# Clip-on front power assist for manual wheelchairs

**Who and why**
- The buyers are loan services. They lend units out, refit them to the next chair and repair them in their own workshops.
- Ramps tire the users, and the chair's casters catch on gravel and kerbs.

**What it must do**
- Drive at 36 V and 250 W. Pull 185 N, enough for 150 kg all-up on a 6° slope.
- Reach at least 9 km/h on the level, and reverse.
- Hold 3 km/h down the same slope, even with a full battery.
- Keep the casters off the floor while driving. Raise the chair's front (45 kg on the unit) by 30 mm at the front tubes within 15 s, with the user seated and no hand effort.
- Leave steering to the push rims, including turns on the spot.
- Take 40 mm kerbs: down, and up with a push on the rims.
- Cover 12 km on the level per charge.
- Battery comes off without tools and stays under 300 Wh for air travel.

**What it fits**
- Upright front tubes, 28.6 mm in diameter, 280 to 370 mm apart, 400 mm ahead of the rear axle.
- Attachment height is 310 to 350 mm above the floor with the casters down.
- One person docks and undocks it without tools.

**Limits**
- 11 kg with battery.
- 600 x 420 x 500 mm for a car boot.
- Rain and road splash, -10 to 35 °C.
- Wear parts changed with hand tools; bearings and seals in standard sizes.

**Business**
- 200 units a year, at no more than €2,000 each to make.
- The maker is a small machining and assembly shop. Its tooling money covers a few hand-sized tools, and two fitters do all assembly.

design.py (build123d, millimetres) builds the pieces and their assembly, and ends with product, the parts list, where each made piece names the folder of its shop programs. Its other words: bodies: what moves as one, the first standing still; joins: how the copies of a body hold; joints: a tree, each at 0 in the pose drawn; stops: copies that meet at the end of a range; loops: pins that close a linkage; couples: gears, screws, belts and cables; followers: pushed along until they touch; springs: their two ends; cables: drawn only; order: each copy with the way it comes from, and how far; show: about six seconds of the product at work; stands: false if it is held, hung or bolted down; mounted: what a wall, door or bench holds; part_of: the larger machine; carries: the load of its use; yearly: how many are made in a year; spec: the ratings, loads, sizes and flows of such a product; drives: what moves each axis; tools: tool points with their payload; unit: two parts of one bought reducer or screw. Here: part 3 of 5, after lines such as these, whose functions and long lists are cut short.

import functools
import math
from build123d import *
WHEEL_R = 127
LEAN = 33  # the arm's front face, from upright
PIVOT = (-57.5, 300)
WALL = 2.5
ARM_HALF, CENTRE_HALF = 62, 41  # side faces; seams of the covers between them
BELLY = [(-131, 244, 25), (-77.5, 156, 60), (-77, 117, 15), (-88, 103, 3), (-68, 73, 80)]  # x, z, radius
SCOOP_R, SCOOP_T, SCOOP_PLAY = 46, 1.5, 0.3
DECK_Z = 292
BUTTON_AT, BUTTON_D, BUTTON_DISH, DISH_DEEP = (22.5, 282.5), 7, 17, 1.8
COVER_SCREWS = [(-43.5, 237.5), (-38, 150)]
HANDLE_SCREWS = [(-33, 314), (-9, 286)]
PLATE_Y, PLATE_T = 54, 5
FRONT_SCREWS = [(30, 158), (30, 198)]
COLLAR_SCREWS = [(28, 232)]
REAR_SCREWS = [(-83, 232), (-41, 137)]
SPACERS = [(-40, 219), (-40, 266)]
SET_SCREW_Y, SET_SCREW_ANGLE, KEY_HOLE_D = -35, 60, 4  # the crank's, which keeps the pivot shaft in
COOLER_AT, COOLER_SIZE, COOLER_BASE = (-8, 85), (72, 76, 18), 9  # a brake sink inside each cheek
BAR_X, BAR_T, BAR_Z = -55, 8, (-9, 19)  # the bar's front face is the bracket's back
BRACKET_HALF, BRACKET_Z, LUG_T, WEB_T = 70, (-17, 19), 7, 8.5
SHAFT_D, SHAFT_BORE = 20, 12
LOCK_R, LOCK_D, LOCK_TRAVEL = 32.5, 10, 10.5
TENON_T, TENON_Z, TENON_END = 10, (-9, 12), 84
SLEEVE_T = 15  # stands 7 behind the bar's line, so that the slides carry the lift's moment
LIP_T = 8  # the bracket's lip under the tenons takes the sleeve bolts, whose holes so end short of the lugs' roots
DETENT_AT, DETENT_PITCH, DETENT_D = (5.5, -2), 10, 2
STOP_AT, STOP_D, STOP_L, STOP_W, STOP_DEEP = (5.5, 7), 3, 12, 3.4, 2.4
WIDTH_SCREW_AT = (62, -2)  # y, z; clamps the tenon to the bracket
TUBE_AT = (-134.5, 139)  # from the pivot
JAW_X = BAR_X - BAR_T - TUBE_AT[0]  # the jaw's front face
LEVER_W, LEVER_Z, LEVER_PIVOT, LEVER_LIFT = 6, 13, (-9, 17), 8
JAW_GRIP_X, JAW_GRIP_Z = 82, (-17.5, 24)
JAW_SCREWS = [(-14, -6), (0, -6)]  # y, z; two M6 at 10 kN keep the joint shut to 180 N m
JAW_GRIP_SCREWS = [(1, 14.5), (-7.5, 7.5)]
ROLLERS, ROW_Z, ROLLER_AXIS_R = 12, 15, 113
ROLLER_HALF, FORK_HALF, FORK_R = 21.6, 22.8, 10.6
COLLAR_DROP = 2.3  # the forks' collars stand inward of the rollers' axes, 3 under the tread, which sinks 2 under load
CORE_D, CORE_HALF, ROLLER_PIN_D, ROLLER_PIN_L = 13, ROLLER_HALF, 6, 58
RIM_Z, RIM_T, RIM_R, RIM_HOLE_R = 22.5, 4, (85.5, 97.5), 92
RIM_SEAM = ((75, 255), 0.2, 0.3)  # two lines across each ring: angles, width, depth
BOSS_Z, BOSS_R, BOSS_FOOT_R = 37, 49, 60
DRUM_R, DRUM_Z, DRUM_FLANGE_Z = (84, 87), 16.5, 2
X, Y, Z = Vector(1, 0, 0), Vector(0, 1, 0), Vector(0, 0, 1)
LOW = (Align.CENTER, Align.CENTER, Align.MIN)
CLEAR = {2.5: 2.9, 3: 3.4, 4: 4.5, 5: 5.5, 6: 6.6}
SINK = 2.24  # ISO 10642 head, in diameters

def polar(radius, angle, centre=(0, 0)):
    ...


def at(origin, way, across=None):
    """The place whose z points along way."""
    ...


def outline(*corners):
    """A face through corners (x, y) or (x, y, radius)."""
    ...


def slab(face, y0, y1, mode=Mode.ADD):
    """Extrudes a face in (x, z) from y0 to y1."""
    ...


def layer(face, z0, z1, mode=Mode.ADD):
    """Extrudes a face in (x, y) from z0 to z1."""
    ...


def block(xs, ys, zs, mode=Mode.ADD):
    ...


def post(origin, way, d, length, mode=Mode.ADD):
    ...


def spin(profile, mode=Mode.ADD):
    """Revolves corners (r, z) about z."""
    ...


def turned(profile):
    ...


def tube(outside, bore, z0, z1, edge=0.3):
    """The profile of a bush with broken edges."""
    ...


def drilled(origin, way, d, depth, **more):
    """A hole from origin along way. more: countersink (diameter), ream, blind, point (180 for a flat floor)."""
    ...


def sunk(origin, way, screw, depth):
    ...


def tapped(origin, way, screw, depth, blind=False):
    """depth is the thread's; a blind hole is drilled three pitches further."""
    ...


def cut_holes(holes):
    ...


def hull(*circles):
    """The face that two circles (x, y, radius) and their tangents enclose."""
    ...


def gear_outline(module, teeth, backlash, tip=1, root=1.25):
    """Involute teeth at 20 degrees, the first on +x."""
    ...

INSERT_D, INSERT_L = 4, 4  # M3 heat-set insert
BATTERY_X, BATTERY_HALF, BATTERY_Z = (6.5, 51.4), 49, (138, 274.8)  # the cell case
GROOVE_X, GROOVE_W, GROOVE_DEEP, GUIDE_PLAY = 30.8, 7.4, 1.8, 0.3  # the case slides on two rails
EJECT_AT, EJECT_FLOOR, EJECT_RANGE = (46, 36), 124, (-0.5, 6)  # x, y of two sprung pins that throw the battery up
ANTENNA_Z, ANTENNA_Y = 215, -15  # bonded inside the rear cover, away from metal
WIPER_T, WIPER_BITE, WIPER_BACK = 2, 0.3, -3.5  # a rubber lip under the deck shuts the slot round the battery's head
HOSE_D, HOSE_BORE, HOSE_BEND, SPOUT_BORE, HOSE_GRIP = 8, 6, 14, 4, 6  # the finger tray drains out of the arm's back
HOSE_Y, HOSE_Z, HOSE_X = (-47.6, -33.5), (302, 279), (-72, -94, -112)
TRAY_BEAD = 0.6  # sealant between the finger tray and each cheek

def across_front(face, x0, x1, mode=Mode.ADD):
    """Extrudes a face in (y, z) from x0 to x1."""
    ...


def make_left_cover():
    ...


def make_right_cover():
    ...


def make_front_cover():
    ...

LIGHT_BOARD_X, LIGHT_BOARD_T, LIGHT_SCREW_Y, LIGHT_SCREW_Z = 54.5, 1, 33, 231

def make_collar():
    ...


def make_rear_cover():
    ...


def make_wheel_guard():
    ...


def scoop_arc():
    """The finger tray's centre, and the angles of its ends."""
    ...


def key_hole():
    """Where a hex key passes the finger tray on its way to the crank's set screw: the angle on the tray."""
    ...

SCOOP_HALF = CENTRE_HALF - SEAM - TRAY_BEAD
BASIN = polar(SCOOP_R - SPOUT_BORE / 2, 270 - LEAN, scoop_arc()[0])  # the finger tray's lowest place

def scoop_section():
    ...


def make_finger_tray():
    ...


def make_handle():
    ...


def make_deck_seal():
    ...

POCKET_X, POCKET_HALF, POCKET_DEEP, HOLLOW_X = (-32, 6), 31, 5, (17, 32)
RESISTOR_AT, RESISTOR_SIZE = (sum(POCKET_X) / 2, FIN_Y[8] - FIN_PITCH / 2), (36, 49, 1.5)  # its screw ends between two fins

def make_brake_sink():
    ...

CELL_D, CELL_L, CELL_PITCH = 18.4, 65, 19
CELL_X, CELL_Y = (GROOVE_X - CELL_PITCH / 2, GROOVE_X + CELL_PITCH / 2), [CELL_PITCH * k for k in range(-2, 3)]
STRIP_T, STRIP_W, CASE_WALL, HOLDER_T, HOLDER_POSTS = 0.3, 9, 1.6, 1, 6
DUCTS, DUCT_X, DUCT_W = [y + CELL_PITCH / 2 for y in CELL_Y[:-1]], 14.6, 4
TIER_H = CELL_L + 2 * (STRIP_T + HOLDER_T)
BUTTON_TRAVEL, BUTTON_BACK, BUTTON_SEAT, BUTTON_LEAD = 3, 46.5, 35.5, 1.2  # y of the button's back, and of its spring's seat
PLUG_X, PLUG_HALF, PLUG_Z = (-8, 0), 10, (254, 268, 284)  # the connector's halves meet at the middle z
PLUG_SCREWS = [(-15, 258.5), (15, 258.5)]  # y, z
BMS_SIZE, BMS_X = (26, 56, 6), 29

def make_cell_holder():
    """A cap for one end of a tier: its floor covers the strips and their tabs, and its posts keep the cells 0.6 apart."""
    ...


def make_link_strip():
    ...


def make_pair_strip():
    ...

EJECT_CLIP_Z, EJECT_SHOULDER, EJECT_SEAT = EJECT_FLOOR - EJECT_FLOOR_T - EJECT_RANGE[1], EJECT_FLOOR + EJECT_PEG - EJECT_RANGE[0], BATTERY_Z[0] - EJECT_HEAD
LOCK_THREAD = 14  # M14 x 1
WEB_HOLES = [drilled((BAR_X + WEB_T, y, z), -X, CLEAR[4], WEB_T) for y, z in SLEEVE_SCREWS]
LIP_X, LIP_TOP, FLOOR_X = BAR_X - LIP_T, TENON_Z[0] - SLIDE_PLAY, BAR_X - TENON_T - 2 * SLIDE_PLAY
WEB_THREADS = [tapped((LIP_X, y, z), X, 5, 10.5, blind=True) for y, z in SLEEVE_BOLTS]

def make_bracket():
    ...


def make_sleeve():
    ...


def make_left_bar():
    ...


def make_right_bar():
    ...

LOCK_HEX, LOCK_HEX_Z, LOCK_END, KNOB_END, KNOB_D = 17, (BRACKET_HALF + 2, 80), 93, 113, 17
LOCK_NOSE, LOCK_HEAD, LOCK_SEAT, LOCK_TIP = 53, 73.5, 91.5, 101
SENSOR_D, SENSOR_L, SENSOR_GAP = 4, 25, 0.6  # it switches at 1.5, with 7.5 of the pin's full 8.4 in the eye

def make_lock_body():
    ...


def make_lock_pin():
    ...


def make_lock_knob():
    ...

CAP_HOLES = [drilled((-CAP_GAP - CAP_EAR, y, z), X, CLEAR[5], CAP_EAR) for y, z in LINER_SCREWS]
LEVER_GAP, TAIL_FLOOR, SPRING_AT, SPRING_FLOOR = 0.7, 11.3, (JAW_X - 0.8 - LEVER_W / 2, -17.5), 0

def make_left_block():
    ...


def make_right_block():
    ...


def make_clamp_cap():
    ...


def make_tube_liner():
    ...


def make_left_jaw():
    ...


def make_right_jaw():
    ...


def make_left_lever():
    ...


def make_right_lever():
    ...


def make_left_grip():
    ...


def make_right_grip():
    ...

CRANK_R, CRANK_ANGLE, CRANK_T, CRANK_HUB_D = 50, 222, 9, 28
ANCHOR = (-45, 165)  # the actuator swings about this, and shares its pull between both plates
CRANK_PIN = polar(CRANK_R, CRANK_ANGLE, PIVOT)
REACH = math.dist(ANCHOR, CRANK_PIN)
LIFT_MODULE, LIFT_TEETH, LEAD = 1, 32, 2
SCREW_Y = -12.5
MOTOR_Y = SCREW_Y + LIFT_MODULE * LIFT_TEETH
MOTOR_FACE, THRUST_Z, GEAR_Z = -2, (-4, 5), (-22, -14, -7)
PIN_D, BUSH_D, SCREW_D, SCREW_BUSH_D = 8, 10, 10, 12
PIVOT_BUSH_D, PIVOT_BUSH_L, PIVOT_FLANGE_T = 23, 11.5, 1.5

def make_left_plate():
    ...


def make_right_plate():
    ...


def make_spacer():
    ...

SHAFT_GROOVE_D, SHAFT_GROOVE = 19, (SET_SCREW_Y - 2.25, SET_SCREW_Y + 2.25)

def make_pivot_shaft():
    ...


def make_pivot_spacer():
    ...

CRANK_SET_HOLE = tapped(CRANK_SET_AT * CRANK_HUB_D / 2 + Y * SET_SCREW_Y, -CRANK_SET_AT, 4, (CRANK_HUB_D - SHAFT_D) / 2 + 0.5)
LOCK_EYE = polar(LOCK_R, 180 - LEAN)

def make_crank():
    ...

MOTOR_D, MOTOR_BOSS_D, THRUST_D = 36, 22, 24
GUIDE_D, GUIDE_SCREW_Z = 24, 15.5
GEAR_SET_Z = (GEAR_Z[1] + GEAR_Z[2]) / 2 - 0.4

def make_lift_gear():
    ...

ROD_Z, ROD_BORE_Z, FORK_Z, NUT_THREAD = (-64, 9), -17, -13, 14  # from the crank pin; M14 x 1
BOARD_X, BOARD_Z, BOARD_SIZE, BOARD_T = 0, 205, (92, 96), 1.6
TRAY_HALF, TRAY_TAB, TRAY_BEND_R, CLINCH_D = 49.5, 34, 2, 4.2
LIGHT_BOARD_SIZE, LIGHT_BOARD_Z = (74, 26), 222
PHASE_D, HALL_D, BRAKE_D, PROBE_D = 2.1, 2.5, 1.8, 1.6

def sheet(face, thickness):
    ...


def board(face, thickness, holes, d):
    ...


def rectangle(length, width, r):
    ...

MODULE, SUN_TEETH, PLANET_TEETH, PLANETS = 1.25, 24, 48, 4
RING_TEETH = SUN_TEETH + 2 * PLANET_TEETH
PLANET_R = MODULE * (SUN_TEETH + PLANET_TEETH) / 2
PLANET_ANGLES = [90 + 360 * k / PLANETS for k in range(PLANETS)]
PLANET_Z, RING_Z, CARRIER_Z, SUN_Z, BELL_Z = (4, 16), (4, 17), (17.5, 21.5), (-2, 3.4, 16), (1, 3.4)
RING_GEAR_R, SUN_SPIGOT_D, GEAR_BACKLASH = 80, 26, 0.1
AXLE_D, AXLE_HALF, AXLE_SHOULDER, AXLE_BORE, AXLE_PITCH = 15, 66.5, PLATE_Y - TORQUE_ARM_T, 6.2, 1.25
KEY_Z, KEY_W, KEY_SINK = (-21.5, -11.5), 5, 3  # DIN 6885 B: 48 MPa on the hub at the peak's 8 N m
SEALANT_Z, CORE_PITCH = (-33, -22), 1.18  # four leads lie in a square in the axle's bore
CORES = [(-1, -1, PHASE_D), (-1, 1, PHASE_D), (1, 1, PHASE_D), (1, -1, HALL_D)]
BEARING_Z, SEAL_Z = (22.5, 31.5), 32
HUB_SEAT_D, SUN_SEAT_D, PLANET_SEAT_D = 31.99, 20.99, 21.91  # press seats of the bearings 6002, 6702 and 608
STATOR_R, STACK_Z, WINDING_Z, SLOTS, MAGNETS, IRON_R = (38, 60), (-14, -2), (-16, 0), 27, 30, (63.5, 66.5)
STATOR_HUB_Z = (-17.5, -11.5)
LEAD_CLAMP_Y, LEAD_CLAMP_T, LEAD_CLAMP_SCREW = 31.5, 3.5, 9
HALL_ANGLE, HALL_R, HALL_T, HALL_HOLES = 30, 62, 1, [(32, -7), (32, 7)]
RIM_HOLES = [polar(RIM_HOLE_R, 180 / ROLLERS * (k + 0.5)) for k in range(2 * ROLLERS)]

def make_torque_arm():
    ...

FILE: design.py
PLANET_FOOT, PLANET_SEAT = sum(PLANET_Z) / 2 - 3.5, sum(PLANET_Z) / 2 + 3.5  # the 608 bearing lies midway along the teeth
CLIP_Z, PLANET_RECESS_R = PLANET_FOOT - 0.75, 23
PLANET_PIN = [(0, CLIP_Z - 1), (3.7, CLIP_Z - 1), (PIN_D / 2, CLIP_Z - 0.7), (PIN_D / 2, CLIP_Z), (3, CLIP_Z), (3, PLANET_FOOT), (PIN_D / 2, PLANET_FOOT), (PIN_D / 2, PLANET_SEAT), (5.5, PLANET_SEAT),
              (5.5, CARRIER_Z[0]), (PIN_D / 2 + 0.02, CARRIER_Z[0]), (PIN_D / 2 + 0.02, CARRIER_Z[1] - 0.5), (3.7, CARRIER_Z[1]), (0, CARRIER_Z[1])]
PLANET_RIM = (12, CARRIER_Z[0] - 0.4)  # r, z: under the carrier, it keeps a warm planet on its bearing
PLANET_BORE = [(PLANET_RECESS_R + 1, PLANET_Z[0]), (PLANET_RECESS_R, PLANET_FOOT), (11.3, PLANET_FOOT), (PLANET_SEAT_D / 2, PLANET_FOOT + 0.3),
               (PLANET_SEAT_D / 2, PLANET_SEAT), (9.5, PLANET_SEAT), (9.5, PLANET_RIM[1])]
SUN_BORE = [(10.8, SUN_Z[2]), (SUN_SEAT_D / 2, SUN_Z[2] - 0.3), (SUN_SEAT_D / 2, SUN_Z[2] - 4), (9.75, SUN_Z[2] - 4),
            (9.75, SUN_Z[0] + 4), (SUN_SEAT_D / 2, SUN_Z[0] + 4), (SUN_SEAT_D / 2, SUN_Z[0] + 0.3), (10.8, SUN_Z[0])]
SUN_SPIGOT = [(SUN_SPIGOT_D / 2 - 0.4, SUN_Z[0]), (SUN_SPIGOT_D / 2 + 0.03, SUN_Z[0] + 1), (SUN_SPIGOT_D / 2 + 0.03, SUN_Z[1])]
RING_GEAR_OUTSIDE = [(RING_GEAR_R + 0.04, RING_Z[0]), (RING_GEAR_R + 0.04, RING_Z[1] - 0.8), (RING_GEAR_R - 0.4, RING_Z[1])]


def solid_of(wall):
    """Closes a bore's or a shaft's wall (r, z) over the axis."""
    return [(0, wall[0][1]), *wall, (0, wall[-1][1])]


def make_planet_pin():
    return turned(PLANET_PIN)


def make_planet():
    with BuildPart() as planet:
        layer(gear_outline(MODULE, PLANET_TEETH, GEAR_BACKLASH), *PLANET_Z)
        post((0, 0, PLANET_Z[1]), Z, 2 * PLANET_RIM[0], PLANET_RIM[1] - PLANET_Z[1])
        spin(solid_of(PLANET_BORE), Mode.SUBTRACT)
    return planet.part


def make_sun():
    with BuildPart() as sun:
        layer(gear_outline(MODULE, SUN_TEETH, GEAR_BACKLASH / 2), *SUN_Z[1:])
        spin(solid_of(SUN_SPIGOT))
        spin(solid_of(SUN_BORE), Mode.SUBTRACT)
    return sun.part


def ring_teeth():
    return Rot(0, 0, 180 / RING_TEETH) * gear_outline(MODULE, RING_TEETH, -GEAR_BACKLASH, tip=1.25, root=0.9)


def make_ring_gear():
    with BuildPart() as ring:
        spin(solid_of(RING_GEAR_OUTSIDE))
        layer(ring_teeth(), *RING_Z, Mode.SUBTRACT)
    return ring.part


BELL_R, BELL_FLOOR, BELL_RECESS_R = IRON_R[1] + 1.8, STACK_Z[1] + 1, (17, IRON_R[1] - 1.5)  # the recess clears the winding, and leaves a hub
BELL = [(SUN_SPIGOT_D / 2, BELL_Z[1]), (BELL_R - 1, BELL_Z[1]), (BELL_R, BELL_Z[1] - 1), (BELL_R, -9), (IRON_R[1] + 0.4, -9), (IRON_R[1] + 0.03, -8.5), (IRON_R[1] + 0.03, BELL_FLOOR), (SUN_SPIGOT_D / 2, BELL_FLOOR)]
BELL_HOLES = [drilled((*polar(44, 45 * k), BELL_Z[1]), -Z, 25, BELL_Z[1] - BELL_FLOOR) for k in range(8)]


def make_rotor_bell():
    with BuildPart() as bell:
        spin(BELL)
        add(ring(2 * BELL_RECESS_R[1], 2 * BELL_RECESS_R[0], BELL_FLOOR, BELL_Z[0]), mode=Mode.SUBTRACT)
        cut_holes(BELL_HOLES)
    return bell.part


STATOR_HUB = [(AXLE_D / 2 + 0.01, -BEARING_Z[0]), (10, -BEARING_Z[0]), (10, 0.5 - BEARING_Z[0]), (12.5, 0.5 - BEARING_Z[0]), (12.5, STATOR_HUB_Z[0]), (STATOR_R[0] + 2, STATOR_HUB_Z[0]), (STATOR_R[0] + 2, STACK_Z[0]),
              (STATOR_R[0] - 0.02, STACK_Z[0]), (STATOR_R[0] - 0.02, STACK_Z[1] - 1), (STATOR_R[0] - 0.4, STACK_Z[1]), (STATOR_R[0] - 2.5, STACK_Z[1]), (STATOR_R[0] - 2.5, STATOR_HUB_Z[1]), (AXLE_D / 2 + 0.01, STATOR_HUB_Z[1])]
KEYWAY_R = AXLE_D / 2 + 2.3
LEAD_CLAMP_SCREWS = [(s * LEAD_CLAMP_SCREW, LEAD_CLAMP_Y) for s in (-1, 1)]
HALL_SCREWS = [polar(math.hypot(x, y), HALL_ANGLE + math.degrees(math.atan2(y, x))) for x, y in HALL_HOLES]
STATOR_HUB_HOLES = [*[drilled((*polar(22, angle), STATOR_HUB_Z[0]), Z, 14, STATOR_HUB_Z[1] - STATOR_HUB_Z[0]) for angle in (90, 150, 210, 270, 330)],
                    *[tapped((x, y, STATOR_HUB_Z[0]), Z, 3, STATOR_HUB_Z[1] - STATOR_HUB_Z[0]) for x, y in HALL_SCREWS + LEAD_CLAMP_SCREWS]]


def make_stator_hub():
    with BuildPart() as hub:
        spin(STATOR_HUB)
        block((-KEY_W / 2, KEY_W / 2), (-KEYWAY_R, 0), (-BEARING_Z[0], STATOR_HUB_Z[1]), Mode.SUBTRACT)
        cut_holes(STATOR_HUB_HOLES)
    return hub.part


def make_lead_clamp():
    """It holds the four leads to the stator's hub, clear of the turning cover."""
    z = STATOR_HUB_Z[0]
    with BuildPart() as clamp:
        layer(hull(*[(x, y, 3.3) for x, y in LEAD_CLAMP_SCREWS]), z - LEAD_CLAMP_T, z)
        block((-5.2, 2.3), (0, 50), (z - PHASE_D, z), Mode.SUBTRACT)
        block((2.3, 5.2), (0, 50), (z - HALL_D, z), Mode.SUBTRACT)
        cut_holes([drilled((x, y, z), -Z, CLEAR[3], LEAD_CLAMP_T) for x, y in LEAD_CLAMP_SCREWS])
    return clamp.part


CABLE_SLEEVE = tube(17.2, AXLE_D + 0.1, STATOR_HUB_Z[1], SUN_Z[0], 0.1)
BEARING_SPACER = tube(17.2, AXLE_D + 0.1, SUN_Z[0] + 4, SUN_Z[2] - 4, 0.1)
CABLE_SLEEVE_HOLE = drilled((0, 8.6, (STATOR_HUB_Z[1] + SUN_Z[0]) / 2), -Y, 7.5, 3)


def make_cable_sleeve():
    with BuildPart() as sleeve:
        spin(CABLE_SLEEVE)
        cut_holes([CABLE_SLEEVE_HOLE])
    return sleeve.part


def make_bearing_spacer():
    return turned(BEARING_SPACER)


def hall_board_outline():
    return outline((27, -12, 2), (HALL_R - 2, -19, 2), (HALL_R + 2.5, -6, 10), (HALL_R + 2.5, 6, 10), (HALL_R - 2, 19, 2), (27, 12, 2))


def make_hall_board():
    return board(hall_board_outline(), HALL_T, HALL_HOLES, 3.2)


COVER_WALL, SPIGOT_R, SPIGOT_END, ORING_Z, ORING_R = 2, DRUM_R[0] - 0.04, 8, (11, 13.7), DRUM_R[0] - 1.6
RECESS_R, RECESS_Z = (19.5, 47), BOSS_Z - COVER_WALL
RECESS_MOUTH = RECESS_R[1] + 7

COVER_FACE = [(12, BOSS_Z), (BOSS_R, BOSS_Z), (BOSS_FOOT_R, RIM_Z), (RIM_R[0] - 0.1, RIM_Z), (RIM_R[0] - 0.1, RIM_Z - RIM_T), (RIM_R[1] - 0.5, RIM_Z - RIM_T)]
COVER_SPIGOT = [(RIM_R[1] - 0.5, DRUM_Z), (SPIGOT_R, DRUM_Z), (SPIGOT_R, ORING_Z[1]), (ORING_R, ORING_Z[1]), (ORING_R, ORING_Z[0]), (SPIGOT_R, ORING_Z[0]), (SPIGOT_R, SPIGOT_END + 0.8), (SPIGOT_R - 0.5, SPIGOT_END)]
COVER_INSIDE = [(RING_GEAR_R + 0.4, SPIGOT_END), (RING_GEAR_R, SPIGOT_END + 0.4), (RING_GEAR_R, RING_Z[1]), (RING_GEAR_R - 2.5, RING_Z[1]), (RING_GEAR_R - 2.5, RIM_Z - COVER_WALL), (RECESS_MOUTH + COVER_WALL, RIM_Z - COVER_WALL),
                (RECESS_MOUTH, BEARING_Z[0]), (16.4, BEARING_Z[0]), (HUB_SEAT_D / 2, BEARING_Z[0] + 0.4), (HUB_SEAT_D / 2, BEARING_Z[1]), (12, BEARING_Z[1])]
COVER_RECESS = [(RECESS_R[0], BEARING_Z[0]), (RECESS_MOUTH, BEARING_Z[0]), (RECESS_R[1], BEARING_Z[0] + 7), (RECESS_R[1], RECESS_Z), (RECESS_R[0], RECESS_Z)]


def rim_holes(z, depth):
    return [drilled((x, y, z), -Z, CLEAR[4], depth) for x, y in RIM_HOLES]


def make_hub_cover():
    with BuildPart() as cover:
        spin(COVER_FACE + COVER_SPIGOT + COVER_INSIDE)
        spin(COVER_RECESS, Mode.SUBTRACT)
        cut_holes(rim_holes(RIM_Z - RIM_T, RIM_Z - RIM_T - DRUM_Z))
    return cover.part


def drum_half(s):
    return [(DRUM_R[0], s * (DRUM_Z - 1.2)), (DRUM_R[0] + 0.5, s * DRUM_Z), (DRUM_R[1], s * DRUM_Z), (DRUM_R[1], s * DRUM_FLANGE_Z), (RIM_R[1] - 0.5, s * DRUM_FLANGE_Z)]


def make_hub_drum():
    with BuildPart() as drum:
        spin(drum_half(1) + drum_half(-1)[::-1])
        cut_holes(rim_holes(DRUM_FLANGE_Z, 2 * DRUM_FLANGE_Z))
    return drum.part


# ---------------------------------------------------------------- omni rim
RIGHT_RING_HOLES = [tapped((x, y, RIM_Z), -Z, 4, RIM_T) for x, y in RIM_HOLES]
LEFT_RING_HOLES = [sunk((x, y, RIM_Z), -Z, 4, RIM_T) for x, y in RIM_HOLES]


def ring_outline():
    with BuildSketch() as ring:
        Circle(RIM_R[1])
        Circle(RIM_R[0], mode=Mode.SUBTRACT)
    return ring.sketch.face()


def rim_ring(holes):
    with BuildPart() as ring:
        layer(ring_outline(), RIM_Z - RIM_T, RIM_Z)
        cut_holes(holes)
        angles, wide, deep = RIM_SEAM
        with Locations(*[Pos(*polar(sum(RIM_R) / 2, angle), RIM_Z) * Rot(0, 0, angle) for angle in angles]):
            Box(RIM_R[1] - RIM_R[0] + 1, wide, 2 * deep, mode=Mode.SUBTRACT)
    return ring.part


def make_right_ring():
    return rim_ring(RIGHT_RING_HOLES)


def make_left_ring():
    return rim_ring(LEFT_RING_HOLES)


DRAFT = math.tan(math.radians(1.2))
FORK_BASE_Y, FORK_WALL = 98.4, 2.6
STEM_Z, STEM_ROOT = (4, 25), 2  # a stem is 21 x 3.8 at its root: 51 MPa if it bore the slope's whole pull alone, 13 shared by four


def mitres():
    """The wedge of the wheel that one fork fills."""
    slope = math.tan(math.pi / ROLLERS)
    return outline(*[(s * (y * slope - 0.03), y) for s, y in ((-1, 60), (1, 60), (1, 150), (-1, 150))])


def fork_core(s):
    """What the mould's side core takes out of one collar: the pin's hole, and a half ring that evens the walls."""
    x = FORK_HALF + FORK_WALL + 0.4
    inner, outer = ROLLER_PIN_D / 2 + 2.2, ROLLER_PIN_D / 2 + 4.4
    with BuildPart() as core:
        spin([(inner, x), (outer, x), (outer + 9 * DRAFT, x + 9), (inner - 9 * DRAFT, x + 9)])
        block((-10, 10), (0, 10), (0, 40), Mode.SUBTRACT)
        spin([(0, FORK_HALF - 1), (ROLLER_PIN_D / 2 - 0.02, FORK_HALF - 1), (ROLLER_PIN_D / 2 - 0.02, 36), (0, 36)])
    return core.part.moved(at((0, ROLLER_AXIS_R, ROW_Z), X * s, Z * -s))


def fork_hole(s):
    """The room of one rim screw."""
    return turned([(0, DRUM_FLANGE_Z), (2.15, DRUM_FLANGE_Z), (2.15 + 15 * DRAFT / 2, DRUM_FLANGE_Z + 15), (0, DRUM_FLANGE_Z + 15)]).moved(Pos(*polar(RIM_HOLE_R, 90 + s * 90 / ROLLERS)))


def fork_collar():
    """Domed, along z from the roller's end."""
    with BuildPart() as collar:
        with BuildSketch(Plane.XZ):
            with BuildLine():
                ThreePointArc((FORK_R, 0), (FORK_R - 0.7, 5), (FORK_R - 3.8, 11.5))
                Polyline((FORK_R - 3.8, 11.5), (0, 11.5), (0, 0), (FORK_R, 0))
            make_face()
        revolve(axis=Axis.Z)
    return collar.part


@functools.cache
def fork_stem():
    """It carries a collar; its end wall runs down the mitre to the drum."""
    y, heel = FORK_BASE_Y, FORK_HALF - STEM_ROOT
    inside = lambda height: (height * math.tan(math.pi / ROLLERS) - FORK_WALL, height)
    shank = [(32, 106), (heel, 106), (heel, y)]
    with BuildPart() as stem:
        extrude(Plane.XY.offset(ROW_Z) * outline((12, y), (12, 92), (32, 92), *shank), amount=STEM_Z[1] - ROW_Z, dir=Z, taper=1.2)
        extrude(Plane.XY.offset(ROW_Z) * outline((heel, y - FORK_WALL), inside(y - FORK_WALL), inside(82), (32, 82), *shank[:2]), amount=ROW_Z - STEM_Z[0], dir=-Z, taper=1.2)
    return stem.part


def fork_blank():
    """A roller's fork, with the roller on +y; the mould parts in the roller's axis."""
    y, lean = FORK_BASE_Y, 10 * DRAFT
    with BuildPart() as fork:
        block((-30, 30), (80, y - 1), (DRUM_Z - FORK_WALL, DRUM_Z))  # foot
        across_front(outline((y, ROW_Z), (y - 0.05, DRUM_Z), (y - FORK_WALL, DRUM_Z), (y - FORK_WALL, ROW_Z), (y - FORK_WALL + lean, 5), (y - lean, 5)), -30, 30)
        for s in (-1, 1):
            with Locations((*polar(RIM_HOLE_R, 90 + s * 90 / ROLLERS), DRUM_FLANGE_Z)):
                Cone(4.1, 4.1 + 13 * DRAFT, 13, align=LOW)
            x = polar(RIM_HOLE_R, 90 - s * 90 / ROLLERS)[0]
            extrude(Plane.XY.offset(ROW_Z) * outline((x - 3, 92), (x + 3, 92), (x + 3, y - 1.5), (x - 3, y - 1.5)), amount=ROW_Z - 5, dir=-Z, taper=1.2)  # ties the boss to the wall
            extrude(Plane.XY.offset(ROW_Z - 1) * outline((x - 3, y - 0.7), (x + 3, y - 0.7), (x + 4.5, y + 0.5), (x - 4.5, y + 0.5)), amount=ROW_Z - 5, dir=-Z, taper=-1.2, mode=Mode.SUBTRACT)  # and evens it there
            add(fork_collar().moved(at((s * (FORK_HALF - 0.5), ROLLER_AXIS_R - COLLAR_DROP, ROW_Z), X * s)))
        add([fork_stem(), fork_stem().mirror(Plane.YZ)])
        gap = outline((-FORK_HALF, 130), (-FORK_HALF, y, STEM_ROOT), (FORK_HALF, y, STEM_ROOT), (FORK_HALF, 130))
        for way in (Z, -Z):  # the roller's room
            extrude(Plane.XY.offset(ROW_Z) * gap, amount=ROW_Z, dir=way, taper=-1.2, mode=Mode.SUBTRACT)
        spin([(0, 0), (DRUM_R[1] + 0.2, 0), (DRUM_R[1] + 0.2, DRUM_Z), (RIM_R[1] + 0.1, DRUM_Z), (RIM_R[1] + 0.1 + 10 * DRAFT, DRUM_Z + 10), (0, DRUM_Z + 10)], Mode.SUBTRACT)
        layer(mitres(), 0, 30, Mode.INTERSECT)
        add([fork_hole(-1), fork_hole(1)], mode=Mode.SUBTRACT)
    return fork.part


def make_roller_fork():
    with BuildPart() as fork:
        add(fork_blank())
        add([fork_core(-1), fork_core(1)], mode=Mode.SUBTRACT)
    return fork.part


CORE_LAND = 2  # the mould shuts off on this much of each end of the core
CORE_GROOVE_D, CORE_GROOVES = 11.4, [(z - 2, z + 2) for z in (-11, 0, 11)]  # they key the rubber against the drive's pull
CORE_WALL = [corner for z0, z1 in CORE_GROOVES for corner in ((CORE_D / 2, z0), (CORE_GROOVE_D / 2, z0), (CORE_GROOVE_D / 2, z1), (CORE_D / 2, z1))]


def make_roller_tyre():
    end = math.sqrt(WHEEL_R**2 - ROLLER_HALF**2) - ROLLER_AXIS_R  # the barrel follows the wheel's circle
    with BuildPart() as tyre:
        with BuildSketch(Plane.XZ) as section:
            with BuildLine():
                ThreePointArc((end, -ROLLER_HALF), (WHEEL_R - ROLLER_AXIS_R, 0), (end, ROLLER_HALF))
                Polyline((end, -ROLLER_HALF), (end - 2.5, -ROLLER_HALF), (CORE_D / 2, CORE_LAND - CORE_HALF), *CORE_WALL, (CORE_D / 2, CORE_HALF - CORE_LAND), (end - 2.5, ROLLER_HALF), (end, ROLLER_HALF))
            make_face()
            fillet(section.vertices().group_by(Axis.X)[-1], 0.8)
        revolve(axis=Axis.Z)
    return tyre.part


ROLLER_CORE = tube(CORE_D, 8, -CORE_HALF, CORE_HALF, 0.3)
ROLLER_PIN = solid_of([(ROLLER_PIN_D / 2 - 0.6, -ROLLER_PIN_L / 2), (ROLLER_PIN_D / 2, 0.6 - ROLLER_PIN_L / 2), (ROLLER_PIN_D / 2, ROLLER_PIN_L / 2 - 0.6), (ROLLER_PIN_D / 2 - 0.6, ROLLER_PIN_L / 2)])


def make_roller_core():
    with BuildPart() as core:
        spin(ROLLER_CORE)
        for zs in CORE_GROOVES:
            add(ring(CORE_D + 1, CORE_GROOVE_D, *zs), mode=Mode.SUBTRACT)
    return core.part


def make_roller_pin():
    return turned(ROLLER_PIN)


# ---------------------------------------------------------------- bought pieces
# Bearings, bushes, seals and dowels stand at their nominal sizes, without the oversize that makes them grip
def socket_screw(profile, key, top, deep):
    with BuildPart() as screw:
        spin(profile)
        with BuildSketch(Plane.XY.offset(top)):
            RegularPolygon(key / 2, 6, major_radius=False)
        extrude(amount=-deep, mode=Mode.SUBTRACT)
    return screw.part


def shank(d, length):
    return [(0, -length), (0.4 * d, -length), (d / 2, 0.1 * d - length)]


def countersunk_screw(d, length):  # ISO 10642
    head = SINK * d / 2
    return socket_screw([*shank(d, length), (d / 2, d / 2 - head), (head, 0), (0, 0)], {2.5: 1.5, 3: 2, 4: 2.5, 5: 3, 6: 4}[d], 0, 0.44 * d)


def cap_screw(d, length):  # ISO 4762
    head = {3: 5.5, 5: 8.5}[d] / 2
    return socket_screw([*shank(d, length), (d / 2, 0), (head, 0), (head, 0.9 * d), (head - 0.1 * d, d), (0, d)], {3: 2.5, 5: 4}[d], d, 0.55 * d)


def button_screw(d, length):  # ISO 7380
    head, high = 0.95 * d, 0.55 * d
    return socket_screw([*shank(d, length), (d / 2, 0), (head, 0), (head, 0.15 * high), (0.8 * head, 0.62 * high), (0.42 * head, high), (0, high)], {3: 2, 4: 2.5}[d], high, 0.33 * d)


def set_screw(d, length):  # ISO 4026
    return socket_screw([*shank(d, length), (d / 2, 0), (0, 0)], d / 2, 0, 0.39 * length)


def tapping_screw(d, length):
    head, high = 0.95 * d, 0.83 * d
    with BuildPart() as screw:
        spin([(0, -length), (0.1 * d, -length), (d / 2, 0.8 * d - length), (d / 2, 0), (head, 0), (head, 0.58 * high), (0.65 * head, high), (0, high)])
        for xs, ys in (((-d / 2, d / 2), (-0.3, 0.3)), ((-0.3, 0.3), (-d / 2, d / 2))):
            block(xs, ys, (high / 2, high), Mode.SUBTRACT)
    return screw.part


def nut(d, flats, high):
    with BuildPart() as part:
        spin([(d / 2, 0), (flats / 2, 0), (0.58 * flats, 0.062 * flats), (0.58 * flats, high - 0.062 * flats), (flats / 2, high), (d / 2, high)])
        with BuildSketch():
            RegularPolygon(flats / 2, 6, major_radius=False)
        extrude(amount=high, mode=Mode.INTERSECT)
    return part.part


def ring(outside, bore, z0, z1):
    return turned([(bore / 2, z0), (outside / 2, z0), (outside / 2, z1), (bore / 2, z1)])


def clinch_nut():  # M3
    return turned([(1.5, -0.9), (CLINCH_D / 2, -0.9), (CLINCH_D / 2, 0), (3.15, 0), (3.15, 1.5), (1.5, 1.5)])


def dowel(d, length):  # ISO 2338
    return turned([(0, 0), (0.4 * d, 0), (d / 2, 0.1 * d), (d / 2, length - 0.1 * d), (0.4 * d, length), (0, length)])


def spring_pin(d, length):  # ISO 8752, closed up in its hole
    with BuildPart() as pin:
        spin(tube(d, 0.6 * d, 0, length, 0.2))
        block((-0.06 * d, 0.06 * d), (-d, 0), (0, length), Mode.SUBTRACT)
    return pin.part


def flanged_bush(bore, outside, length, flange, thick):
    """The flange's underside lies on z = 0."""
    return turned([(bore / 2, thick - length), (outside / 2 - 0.3, thick - length), (outside / 2, thick - length + 0.5), (outside / 2, 0), (flange / 2, 0), (flange / 2, thick), (bore / 2, thick)])


def bearing(bore, outside, wide):
    """Inner and outer ring."""
    split_d = round(bore + 0.32 * (outside - bore), 1)
    return ring(split_d, bore, 0, wide), turned([(split_d / 2 + 0.05, 0.3), (outside / 2 - 0.16 * (outside - bore), 0.3), (outside / 2 - 0.16 * (outside - bore), 0), (outside / 2, 0), (outside / 2, wide),
                                                 (outside / 2 - 0.16 * (outside - bore), wide), (outside / 2 - 0.16 * (outside - bore), wide - 0.3), (split_d / 2 + 0.05, wide - 0.3)])


def spring(outside, wire, length):
    return ring(outside, outside - 2 * wire, 0, length)


LEVER_SPRING = {"outer": 4.5, "wire": 0.7, "fitted_length": LEVER_Z - SPRING_FLOOR, "free_length": 17.7, "active_coils": 12}
LOCK_SPRING = {"outer": 8.2, "wire": 0.6, "fitted_length": LOCK_SEAT - LOCK_HEAD, "free_length": 28, "active_coils": 7}
BUTTON_SPRING = {"outer": 6, "wire": 0.5, "fitted_length": BUTTON_BACK - BUTTON_SEAT, "free_length": 18, "active_coils": 8}
EJECT_SPRING = {"outer": 7, "wire": 0.8, "fitted_length": EJECT_SEAT - EJECT_FLOOR, "free_length": 23, "active_coils": 8}  # 19 N each, and 8 at the end of the throw


def make_lever_spring():
    return spring(LEVER_SPRING["outer"], LEVER_SPRING["wire"], LEVER_SPRING["fitted_length"])


def make_lock_spring():
    return spring(LOCK_SPRING["outer"], LOCK_SPRING["wire"], LOCK_SPRING["fitted_length"])


def make_button_spring():
    return spring(BUTTON_SPRING["outer"], BUTTON_SPRING["wire"], BUTTON_SPRING["fitted_length"])


def make_eject_spring():
    return spring(EJECT_SPRING["outer"], EJECT_SPRING["wire"], EJECT_SPRING["fitted_length"])


def e_clip(groove=6, outside=12, thick=0.7):  # DIN 6799
    with BuildPart() as clip:
        add(ring(outside, groove, 0, thick))
        layer(outline(*[(x * groove / 6, y * groove / 6) for x, y in ((0, -2.6), (3, -2.6), (9, -4.7), (9, 4.7), (3, 2.6), (0, 2.6))]), 0, thick, Mode.SUBTRACT)
    return clip.part


def hole_plug():
    """Its head lies on z = 0."""
    return turned([(0, 1), (2.5, 1), (3.5, 0), (KEY_HOLE_D / 2 + 0.1, 0), (KEY_HOLE_D / 2 + 0.1, -SCOOP_T), (0, -SCOOP_T)])


def o_ring(bore, cord):
    with BuildPart() as part:
        Torus((bore + cord) / 2, cord / 2)
    return part.part


def lip_seal():  # 15 x 24 x 5, its lip toward -z
    return turned([(12, 0), (12, 5), (8.4, 5), (8.3, 3.6), (7.5, 1.4), (8.6, 0.3), (9.3, 0.3), (9.1, 3.6), (10.8, 3.6), (10.8, 0)])


def sealant():
    with BuildPart() as plug:
        post((0, 0, SEALANT_Z[0]), Z, AXLE_BORE - 0.04, SEALANT_Z[1] - SEALANT_Z[0])
        for x, y, d in CORES:
            post((x * CORE_PITCH, y * CORE_PITCH, SEALANT_Z[0]), Z, d, SEALANT_Z[1] - SEALANT_Z[0], Mode.SUBTRACT)
    return plug.part


def parallel_key():
    with BuildPart() as key:
        block((-KEY_W / 2, KEY_W / 2), (KEY_SINK - AXLE_D / 2, KEY_SINK - AXLE_D / 2 - KEY_W), KEY_Z)
    return key.part


def stator_stack():
    (r0, r1), pitch = STATOR_R, 360 / SLOTS
    with BuildSketch() as laminations:
        Circle(r1)
        Circle(r1 - 2, mode=Mode.SUBTRACT)
        with PolarLocations(r1, SLOTS, pitch / 2):
            Rectangle(6, 2.4, mode=Mode.SUBTRACT)
        Circle(r0 + 4)
        with PolarLocations((r0 + r1) / 2 + 1, SLOTS):
            Rectangle(r1 - r0 - 4, 4.6)
        Circle(r0, mode=Mode.SUBTRACT)
    with BuildPart() as stack:
        layer(laminations.sketch, *STACK_Z)
    return stack.part


def stator_winding():
    r0, r1 = STATOR_R[0] + 4.2, STATOR_R[1] - 2.6
    with BuildPart() as coil:
        across_front(outline(*[(y, z, 2.5) for y, z in ((-4.7, WINDING_Z[0]), (4.7, WINDING_Z[0]), (4.7, WINDING_Z[1]), (-4.7, WINDING_Z[1]))]), r0, r1)
        block((r0, r1), (-2.3, 2.3), STACK_Z, Mode.SUBTRACT)
    with BuildPart() as winding:
        add(ring(2 * r0 + 5, 2 * r0 + 1, WINDING_Z[0], WINDING_Z[0] + 1.5))  # the links between the coils
        with PolarLocations(0, SLOTS):
            add(coil.part)
    return winding.part


def magnet_ring():
    with BuildPart() as rotor:
        add(ring(2 * IRON_R[1], 2 * IRON_R[0], STACK_Z[0] - 1, STACK_Z[1] + 1))
        with PolarLocations(IRON_R[0] - 1.4, MAGNETS), Locations((0, 0, sum(STACK_Z) / 2)):
            Box(3, 11.4, STACK_Z[1] - STACK_Z[0])
    return rotor.part


MOTOR_GEARBOX, MOTOR_CAN, MOTOR_ENCODER, MOTOR_DEEP = 39.5, 57, 14, 7
MOTOR_HOLES = [tapped((*polar(14, 45 + 90 * k), 0), -Z, 3, MOTOR_DEEP) for k in range(4)]
MOTOR_OUTLET = (7, 0, -MOTOR_GEARBOX - MOTOR_CAN - MOTOR_ENCODER - 4.5)


def motor_gearbox():
    with BuildPart() as box:
        spin([(4.1, 2.5), (MOTOR_BOSS_D / 2, 2.5), (MOTOR_BOSS_D / 2, 0), (MOTOR_D / 2 - 0.4, 0), (MOTOR_D / 2, -0.4), (MOTOR_D / 2, -MOTOR_GEARBOX), (0, -MOTOR_GEARBOX), (0, -MOTOR_DEEP), (4.1, -MOTOR_DEEP)])
        cut_holes(MOTOR_HOLES)
    return box.part


def motor_can():
    end = -MOTOR_GEARBOX - MOTOR_CAN
    with BuildPart() as can:
        spin([(0, -MOTOR_GEARBOX), (17.9, -MOTOR_GEARBOX), (17.9, end, 1), (16.1, end), (16.1, end - MOTOR_ENCODER), (0, end - MOTOR_ENCODER)])
        block((4.5, 9.5), (-7.5, 7.5), (end - MOTOR_ENCODER, MOTOR_OUTLET[2]))  # the lead's sealed outlet
    return can.part


def motor_shaft():
    with BuildPart() as shaft:
        spin(solid_of([(4, -MOTOR_DEEP), (4, 19.6), (3.6, 20)]))
        block((3, 5), (-5, 5), (5, 20), Mode.SUBTRACT)
    return shaft.part


SCREW_TIP, NUT_FLANGE, SCREW_COLLAR_D = 76, 4, 17


def lead_screw():
    r, collar = SCREW_D / 2 - 0.01, SCREW_COLLAR_D / 2
    with BuildPart() as screw:
        spin(solid_of([(3.6, GEAR_Z[0]), (3.99, GEAR_Z[0] + 0.4), (3.99, GEAR_Z[2]), (collar, GEAR_Z[2]), (collar, THRUST_Z[0]), (r, THRUST_Z[0]),
                       (r, SCREW_TIP - 1), (4, SCREW_TIP)]))
        block((3, 5), (-5, 5), (GEAR_SET_Z - 2.5, GEAR_SET_Z + 2.5), Mode.SUBTRACT)
    return screw.part


def lead_nut():
    z = ROD_Z[0]
    return turned([(5.05, z - NUT_FLANGE), (9, z - NUT_FLANGE), (9, z), (NUT_THREAD / 2, z), (NUT_THREAD / 2, z + 12), (5.05, z + 12)])


THRUST_BALL_BEARING_BORE = 10  # bore of the shaft washer
THRUST_BALL_BEARING_OD = 24  # outside diameter of the housing washer
THRUST_BALL_BEARING_H = 9  # height
THRUST_BALL_BEARING_HB = 11  # bore of the housing washer, clear of the shaft
THRUST_BALL_BEARING_R = 0.3  # smallest corner radius of the washers
THRUST_BALL_BEARING_BALL = 4.762  # ball diameter
THRUST_BALL_BEARING_N = 10  # balls


def thrust_ball_bearing_helper(bore, outside):
    with BuildPart() as washer:
        Cylinder(outside / 2, (THRUST_BALL_BEARING_H - 0.55 * THRUST_BALL_BEARING_BALL) / 2, align=(Align.CENTER, Align.CENTER, Align.MIN))
        Cylinder(bore / 2, THRUST_BALL_BEARING_H, mode=Mode.SUBTRACT)
        fillet(washer.edges().filter_by(GeomType.CIRCLE).group_by(Axis.Z)[0], THRUST_BALL_BEARING_R)
        with Locations((0, 0, THRUST_BALL_BEARING_H / 2 + 0.02 * THRUST_BALL_BEARING_BALL - 0.02)):
            Torus((THRUST_BALL_BEARING_BORE + THRUST_BALL_BEARING_OD) / 4, 0.52 * THRUST_BALL_BEARING_BALL, mode=Mode.SUBTRACT)  # the groove that the balls run in
    return washer.part


def make_thrust_ball_bearing_housing_washer():
    return thrust_ball_bearing_helper(THRUST_BALL_BEARING_HB, THRUST_BALL_BEARING_OD)


def make_thrust_ball_bearing_balls():
    with BuildPart() as balls:
        Cylinder((THRUST_BALL_BEARING_BORE + THRUST_BALL_BEARING_OD) / 4 + 0.58 * THRUST_BALL_BEARING_BALL, 0.35 * THRUST_BALL_BEARING_BALL)  # the cage
        Cylinder((THRUST_BALL_BEARING_BORE + THRUST_BALL_BEARING_OD) / 4 - 0.58 * THRUST_BALL_BEARING_BALL, THRUST_BALL_BEARING_H, mode=Mode.SUBTRACT)
        with PolarLocations((THRUST_BALL_BEARING_BORE + THRUST_BALL_BEARING_OD) / 4, THRUST_BALL_BEARING_N):
            Sphere(THRUST_BALL_BEARING_BALL / 2)
    return Pos(0, 0, THRUST_BALL_BEARING_H / 2) * balls.part


def make_thrust_ball_bearing_shaft_washer():
    return Location((0, 0, THRUST_BALL_BEARING_H), (180, 0, 0)) * thrust_ball_bearing_helper(THRUST_BALL_BEARING_BORE, THRUST_BALL_BEARING_OD - 0.2)


SWITCH_SIZE = (6, 5, 12)


def limit_switch():
    wide, high, long = SWITCH_SIZE
    with BuildPart() as switch:
        block((-wide / 2, wide / 2), (1 - GUIDE_D / 2, -GUIDE_D / 2 - high), (-long / 2, long / 2))
        post((0, 0, -3), Z, GUIDE_D + 1.2, 6)  # band
        post((0, 0, -long), Z, GUIDE_D, 2 * long, Mode.SUBTRACT)
    return switch.part


def brake_resistor():
    return board(rectangle(*RESISTOR_SIZE[:2], 2), RESISTOR_SIZE[2], [(0, 0)], 3.2)


def capsule(length, width, high):
    return sheet(rectangle(length, width, 1), high)


def drain_hose():
    (y0, y1), (z0, z1), (x0, x1, x2) = HOSE_Y, HOSE_Z, HOSE_X
    with BuildPart() as hose:
        with BuildLine() as path:
            FilletPolyline((BASIN[0], y0, z0), (BASIN[0], y0, z1), (x0, y0, z1), (x1, y1, z1), (x2, y1, z1), radius=HOSE_BEND)
        with BuildSketch(Plane.XY.offset(z0)), Locations((BASIN[0], y0)):
            Circle(HOSE_D / 2)
            Circle(HOSE_BORE / 2, mode=Mode.SUBTRACT)
        sweep(path=path.wire())
    return hose.part


def tray_bead():
    with BuildPart() as bead:
        slab(scoop_section(), 0, TRAY_BEAD)
    return bead.part


def antenna():
    with BuildPart() as foil:
        block((-4, 4), (-20, 20), (0, 0.3))
    return foil.part


PLUNGER_D, PLUNGER_L, PLUNGER_BALL, PLUNGER_STROKE, PLUNGER_DOWN = 4, 9, 2.5, 0.8, 0.2


def plunger_body():
    r = PLUNGER_BALL / 2
    lip = 0.12 * r
    with BuildPart() as body:
        post((0, 0, 0), -Z, PLUNGER_D, PLUNGER_L)
        chamfer(body.edges().filter_by(GeomType.CIRCLE), 0.08 * PLUNGER_D)
        post((0, 0, 0), -Z, 2 * math.sqrt(r * r - (r - PLUNGER_STROKE - lip) ** 2) + 0.04, lip, Mode.SUBTRACT)  # rolled in, keeps the ball
        post((0, 0, -lip), -Z, PLUNGER_BALL + 0.1, 0.6 * PLUNGER_L, Mode.SUBTRACT)
        block((-3, 3), (-0.3, 0.3), (-PLUNGER_L, 0.7 - PLUNGER_L), Mode.SUBTRACT)
    return body.part


def plunger_ball():
    with BuildPart() as ball, Locations((0, 0, PLUNGER_STROKE - PLUNGER_BALL / 2)):
        Sphere(PLUNGER_BALL / 2)
    return ball.part


def cell():
    r = CELL_D / 2
    return turned([(0, 0), (r - 0.4, 0), (r, 0.5), (r, 63.3), (r - 0.4, 63.8), (3.3, 63.8), (3.3, CELL_L), (0, CELL_L)])


def protection_board():
    length, width, high = BMS_SIZE
    with BuildPart() as part:
        block((-length / 2, length / 2), (-width / 2, width / 2), (0, 1.6))
        block((5 - length / 2, length / 2 - 2), (5 - width / 2, width / 2 - 5), (1.6, high))  # switches under their heat spreader
    return part.part


def battery_plug():
    with BuildPart() as plug:
        block(PLUG_X, (-PLUG_HALF, PLUG_HALF), PLUG_Z[:2])
        across_front(hull(*[(y, z, 4) for y, z in PLUG_SCREWS]), PLUG_X[1] - 2, PLUG_X[1])
        for y in (-4.5, 4.5):
            add(turned(solid_of([(1.75, 0), (1.75, 6.5), (0.75, 8)])).moved(Pos(sum(PLUG_X) / 2, y, PLUG_Z[1])))
        cut_holes([drilled((PLUG_X[1], y, z), -X, CLEAR[3], 2) for y, z in PLUG_SCREWS])
    return plug.part


def battery_socket():
    with BuildPart() as socket:
        block(PLUG_X, (-PLUG_HALF, PLUG_HALF), (PLUG_Z[1] + 0.3, PLUG_Z[2]))
        cut_holes([drilled((sum(PLUG_X) / 2, y, PLUG_Z[1] + 0.3), Z, 3.6, 9, countersink=5.6) for y in (-4.5, 4.5)])
    return socket.part


# ---------------------------------------------------------------- where the pieces stand
SIDES = (1, -1)  # left, right
ARM = Pos(0, 0, WHEEL_R) * Rot(0, -LEAN, 0)
FRONT, UP = ARM.x_axis.direction, ARM.z_axis.direction
CRANK = ARM * Pos(PIVOT[0], 0, PIVOT[1])
BRACKET = Pos(CRANK.position)
LOCK = BRACKET * Pos(-LOCK_R, 0, 0) * Rot(90, 0, 0)
POD = {s: BRACKET * Pos(TUBE_AT[0], s * TUBE_AT[1], 0) for s in SIDES}
PLUNGER = {s: BRACKET * at((FLOOR_X, s * DETENT_AT[0], DETENT_AT[1]), -X) for s in SIDES}
BALL_SEAT = DETENT_D / 2 - PLUNGER_BALL / math.sqrt(2) + PLUNGER_BALL / 2 - PLUNGER_STROKE  # the ball lies in its dimple
SENSOR = CRANK * at((LOCK_EYE[0], SENSOR_GAP - LOCK_NOSE, LOCK_EYE[1]), Y)
ACTUATOR = ARM * Pos(ANCHOR[0], 0, ANCHOR[1]) * Rot(0, math.degrees(math.atan2(CRANK_PIN[0] - ANCHOR[0], CRANK_PIN[1] - ANCHOR[1])), 0)
STROKE = ACTUATOR.z_axis.direction
SCREW = ACTUATOR * Pos(0, SCREW_Y, 0)
THRUST = SCREW * Pos(0, 0, THRUST_Z[1]) * Rot(180, 0, 0)
ROD_END = SCREW * Pos(0, 0, REACH)
PINION = ACTUATOR * Pos(0, MOTOR_Y, 0) * Rot(0, 0, 180 / LIFT_TEETH)
MOTOR = ACTUATOR * Pos(0, MOTOR_Y, MOTOR_FACE) * Rot(180, 0, 0)
HUB = ARM * Rot(90, 0, 0)
RIM = Pos(0, 0, WHEEL_R) * Rot(90, 0, 0)
FLIP = Rot(0, 180, 0)
HALF_HUBS = [RIM * FLIP, RIM]
PLANET_AXES = [HUB * Rot(0, 0, angle) * Pos(PLANET_R, 0, 0) for angle in PLANET_ANGLES]
FORKS = [RIM * Rot(0, 0, 360 / ROLLERS * (k + shift)) * turn for shift, turn in ((0, FLIP), (0.5, Pos())) for k in range(ROLLERS)]
ROLLER_AXES = [fork * at((0, ROLLER_AXIS_R, ROW_Z), X) for fork in FORKS]
HALL = HUB * Pos(0, 0, STATOR_HUB_Z[0] - HALL_T) * Rot(0, 0, HALL_ANGLE)
BOARD = ARM * at((BOARD_X, 0, BOARD_Z), -X, -Y)
LIGHT = ARM * at((LIGHT_BOARD_X, 0, LIGHT_BOARD_Z), X, Y)
BUTTON = {s: ARM * at((BUTTON_AT[0], 0, BUTTON_AT[1]), Y * s) for s in SIDES}
EJECTOR = {s: ARM * Pos(EJECT_AT[0], s * EJECT_AT[1], 0) for s in SIDES}
TIERS = [BATTERY_Z[0] + CASE_WALL + k * TIER_H for k in range(2)]
PACK = ARM * Pos(GROOVE_X, 0, 0)
CELLS = [ARM * Pos(x, y, z + HOLDER_T + STRIP_T + CELL_L * (k % 2)) * Rot(180 * (k % 2), 0, 0) for z in TIERS for k, y in enumerate(CELL_Y) for x in CELL_X]
TIER_ENDS = [(z + TIER_H * top, 1 - 2 * top) for z in TIERS for top in (0, 1)]  # height of each holder's back, and the way it faces
HOLDERS = [ARM * Pos(0, 0, z) * Rot(90 - 90 * s, 0, 0) for z, s in TIER_ENDS]
STRIP_ROWS = [((0, 2), 4), ((1, 3), 0), ((1, 3), 0), ((0, 2), 4)]  # at each end: first rows of its two link strips, and the row of its pair strip
STRIP_Z = [z + s * (HOLDER_T + STRIP_T / 2) for z, s in TIER_ENDS]
LINK_STRIPS = [PACK * Pos(0, DUCTS[k], z) * Rot(90 - 90 * s, 0, 0) * Pos(0, 0, -STRIP_T / 2) for z, (_, s), (rows, _) in zip(STRIP_Z, TIER_ENDS, STRIP_ROWS) for k in rows]
PAIR_STRIPS = [PACK * Pos(0, CELL_Y[k], z) * Rot(180 if k else 0, 0, 0) * Pos(0, 0, -STRIP_T / 2) for z, (_, k) in zip(STRIP_Z, STRIP_ROWS)]
WIDTH_SCREWS = {s: BRACKET * at((BAR_X - TENON_T - 6, s * WIDTH_SCREW_AT[0], WIDTH_SCREW_AT[1]), -X) for s in SIDES}
COOLER = {s: ARM * at((COOLER_AT[0], s * PLATE_Y, COOLER_AT[1]), Y * -s, X * s) for s in SIDES}
POCKET = {s: COOLER[s] * Pos(0, 0, POCKET_DEEP) for s in SIDES}
FACING_FRONT = ARM * at((0, 0, 0), X, Y)
BELLY_WAY = (Vector(BELLY[1][0], 0, BELLY[1][1]) - Vector(BELLY[0][0], 0, BELLY[0][1])).normalized()
ANTENNA = ARM * at(Vector(BELLY[0][0], ANTENNA_Y, BELLY[0][1]) + BELLY_WAY * (ANTENNA_Z - BELLY[0][1]) / BELLY_WAY.Z, BELLY_WAY.cross(Y), BELLY_WAY) * Pos(0, 0, WALL)
TRAY_PLUG = ARM * at(Vector(polar(SCOOP_R, key_hole(), scoop_arc()[0])).rotate(Axis.X, 90) + Y * SET_SCREW_Y, Vector(polar(-1, key_hole())).rotate(Axis.X, 90))


def outward(places, y, sides=SIDES):
    """Places (x, z) on the arm's sides, their z pointing out."""
    return [ARM * at((x, s * y, z), Y * s) for x, z in places for s in sides]


def seats(frame, holes, lift=0):
    """Where the screws of these holes sit."""
    return [frame * at(Vector(h["at"]) - Vector(h["along"]) * lift, -Vector(h["along"])) for h in holes]

INSERTED = REAR_SCREWS + FRONT_SCREWS + COLLAR_SCREWS + HANDLE_SCREWS
OUTER_Y = PLATE_Y + PLATE_T

if __name__ == "__main__":
    fork, tyre, core, roller_pin, roller_bush = make_roller_fork(), make_roller_tyre(), make_roller_core(), make_roller_pin(), flanged_bush(6.05, 8, 6, 12, 1)
    planet, planet_pin, hub_cover, torque_arm, lift_gear = make_planet(), make_planet_pin(), make_hub_cover(), make_torque_arm(), make_lift_gear()
    hub_bearing, sun_bearing, planet_bearing = bearing(15, 32, 9), bearing(15, 21, 4), bearing(8, 22, 7)
    battery_cell, cell_holder, link_strip, pair_strip, insert = cell(), make_cell_holder(), make_link_strip(), make_pair_strip(), ring(INSERT_D, 3, -INSERT_L, 0)
    rim_screw, plate_screw, trunnion_bush, brake_sink = countersunk_screw(4, 45), countersunk_screw(3, 10), flanged_bush(8.03, 10, 5.5, 15, 1), make_brake_sink()
    assembly = Compound(children=[
        BRACKET * make_bracket(),  # Bracket-1
        BRACKET * make_sleeve(),  # Sleeve-1
        *[place * button_screw(4, 14) for place in seats(BRACKET, WEB_HOLES)],  # Sleeve screw
        *[place * cap_screw(5, 16) for place in seats(BRACKET, WEB_THREADS, SLEEVE_T - LIP_T)],  # Sleeve bolt
        *[WIDTH_SCREWS[s] * set_screw(6, 6) for s in SIDES],  # Width screw
        *[BRACKET * at((BAR_X - 0.2, s * STOP_AT[0], STOP_AT[1]), -X) * spring_pin(STOP_D, STOP_L) for s in SIDES],  # Stop pin
        *[PLUNGER[s] * Pos(0, 0, -PLUNGER_DOWN) * plunger_body() for s in SIDES],  # Plunger body
        *[PLUNGER[s] * Pos(0, 0, BALL_SEAT) * plunger_ball() for s in SIDES],  # Plunger ball
        BRACKET * make_left_bar(),  # Left bar-1
        BRACKET * make_right_bar(),  # Right bar-1
        POD[1] * make_left_jaw(),  # Left jaw-1
        POD[-1] * make_right_jaw(),  # Right jaw-1
        POD[1] * make_left_grip(),  # Left grip-1
        POD[-1] * make_right_grip(),  # Right grip-1
        POD[1] * make_left_lever(),  # Left lever-1
        POD[-1] * make_right_lever(),  # Right lever-1
        POD[1] * make_left_block(),  # Left block-1
        POD[-1] * make_right_block(),  # Right block-1
        *[POD[s] * make_tube_liner() for s in SIDES],  # Tube liner
        *[POD[s] * make_clamp_cap() for s in SIDES],  # Clamp cap
        *[place * cap_screw(5, 20) for s in SIDES for place in seats(POD[s], CAP_HOLES)],  # Liner screw
        *[POD[s] * at((JAW_X + BAR_T, s * y, z), X) * countersunk_screw(6, 20) for s in SIDES for y, z in JAW_SCREWS],  # Jaw screw
        *[POD[s] * at((JAW_GRIP_X, s * y, z), X) * countersunk_screw(2.5, 8) for s in SIDES for y, z in JAW_GRIP_SCREWS],  # Grip screw
        *[POD[s] * at((JAW_X, s * LEVER_PIVOT[0], LEVER_PIVOT[1]), -X) * dowel(3, 16) for s in SIDES],  # Lever pin
        *[POD[s] * Pos(SPRING_AT[0], s * SPRING_AT[1], SPRING_FLOOR) * make_lever_spring() for s in SIDES],  # Lever spring
        LOCK * make_lock_body(),  # Lock body-1
        LOCK * ring(24, LOCK_THREAD + 0.3, BRACKET_HALF, LOCK_HEX_Z[0]),  # Lock washer-1
        LOCK * make_lock_pin(),  # Lock pin-1
        LOCK * make_lock_knob(),  # Lock knob-1
        LOCK * Pos(0, 0, LOCK_HEAD) * make_lock_spring(),  # Lock spring-1
        BRACKET * Rot(-90, 0, 0) * make_pivot_shaft(),  # Pivot shaft-1
        BRACKET * Rot(-90, 0, 0) * make_pivot_spacer(),  # Pivot spacer-1
        CRANK * make_crank(),  # Crank-1
        seats(CRANK, [CRANK_SET_HOLE], 4 - (CRANK_HUB_D - SHAFT_GROOVE_D) / 2)[0] * set_screw(4, 4),  # Crank screw-1
        ROD_END * at((0, -4, 0), Y) * ring(BUSH_D, PIN_D + 0.03, 0, 8),  # Crank bush-1
        SENSOR * dowel(SENSOR_D, SENSOR_L),  # Lock sensor-1
        ARM * make_left_plate(),  # Left plate-1
        ARM * make_right_plate(),  # Right plate-1
        *[place * flanged_bush(SHAFT_D + 0.02, PIVOT_BUSH_D, PIVOT_BUSH_L, 30, PIVOT_FLANGE_T) for place in outward([PIVOT], OUTER_Y)],  # Pivot bush
        *[place * FLIP * trunnion_bush for place in outward([ANCHOR], PLATE_Y)],  # Trunnion bush
        *[place * make_spacer() for place in outward(SPACERS, 0, [1])],  # Spacer
        *[place * countersunk_screw(5, 16) for place in outward(SPACERS, OUTER_Y)],  # Spacer screw
        Pos(0, 0, WHEEL_R) * make_left_cover(),  # Left cover-1
        Pos(0, 0, WHEEL_R) * make_right_cover(),  # Right cover-1
        *[place * countersunk_screw(2.5, 8) for place in outward(COVER_SCREWS, ARM_HALF)],  # Cover screw
        ARM * make_front_cover(),  # Front cover-1
        ARM * make_rear_cover(),  # Rear cover-1
        ARM * make_wheel_guard(),  # Wheel guard-1
        ARM * make_collar(),  # Collar-1
        ARM * make_handle(),  # Handle-1
        ARM * make_finger_tray(),  # Finger tray-1
        TRAY_PLUG * hole_plug(),  # Tray plug-1
        ANTENNA * antenna(),  # Antenna-1
        *[ARM * Pos(0, y, 0) * tray_bead() for y in (SCOOP_HALF, -SCOOP_HALF - TRAY_BEAD)],  # Tray bead
        ARM * drain_hose(),  # Drain hose-1
        ARM * Pos(0, 0, DECK_Z - WALL - WIPER_T) * make_deck_seal(),  # Deck seal-1
        *[COOLER[s] * brake_sink for s in SIDES],  # Brake sink
        *[POCKET[s] * Pos(*RESISTOR_AT, -RESISTOR_SIZE[2]) * brake_resistor() for s in SIDES],  # Brake resistor
        *[POCKET[s] * Pos(*RESISTOR_AT, -RESISTOR_SIZE[2]) * FLIP * cap_screw(3, 6) for s in SIDES],  # Resistor screw
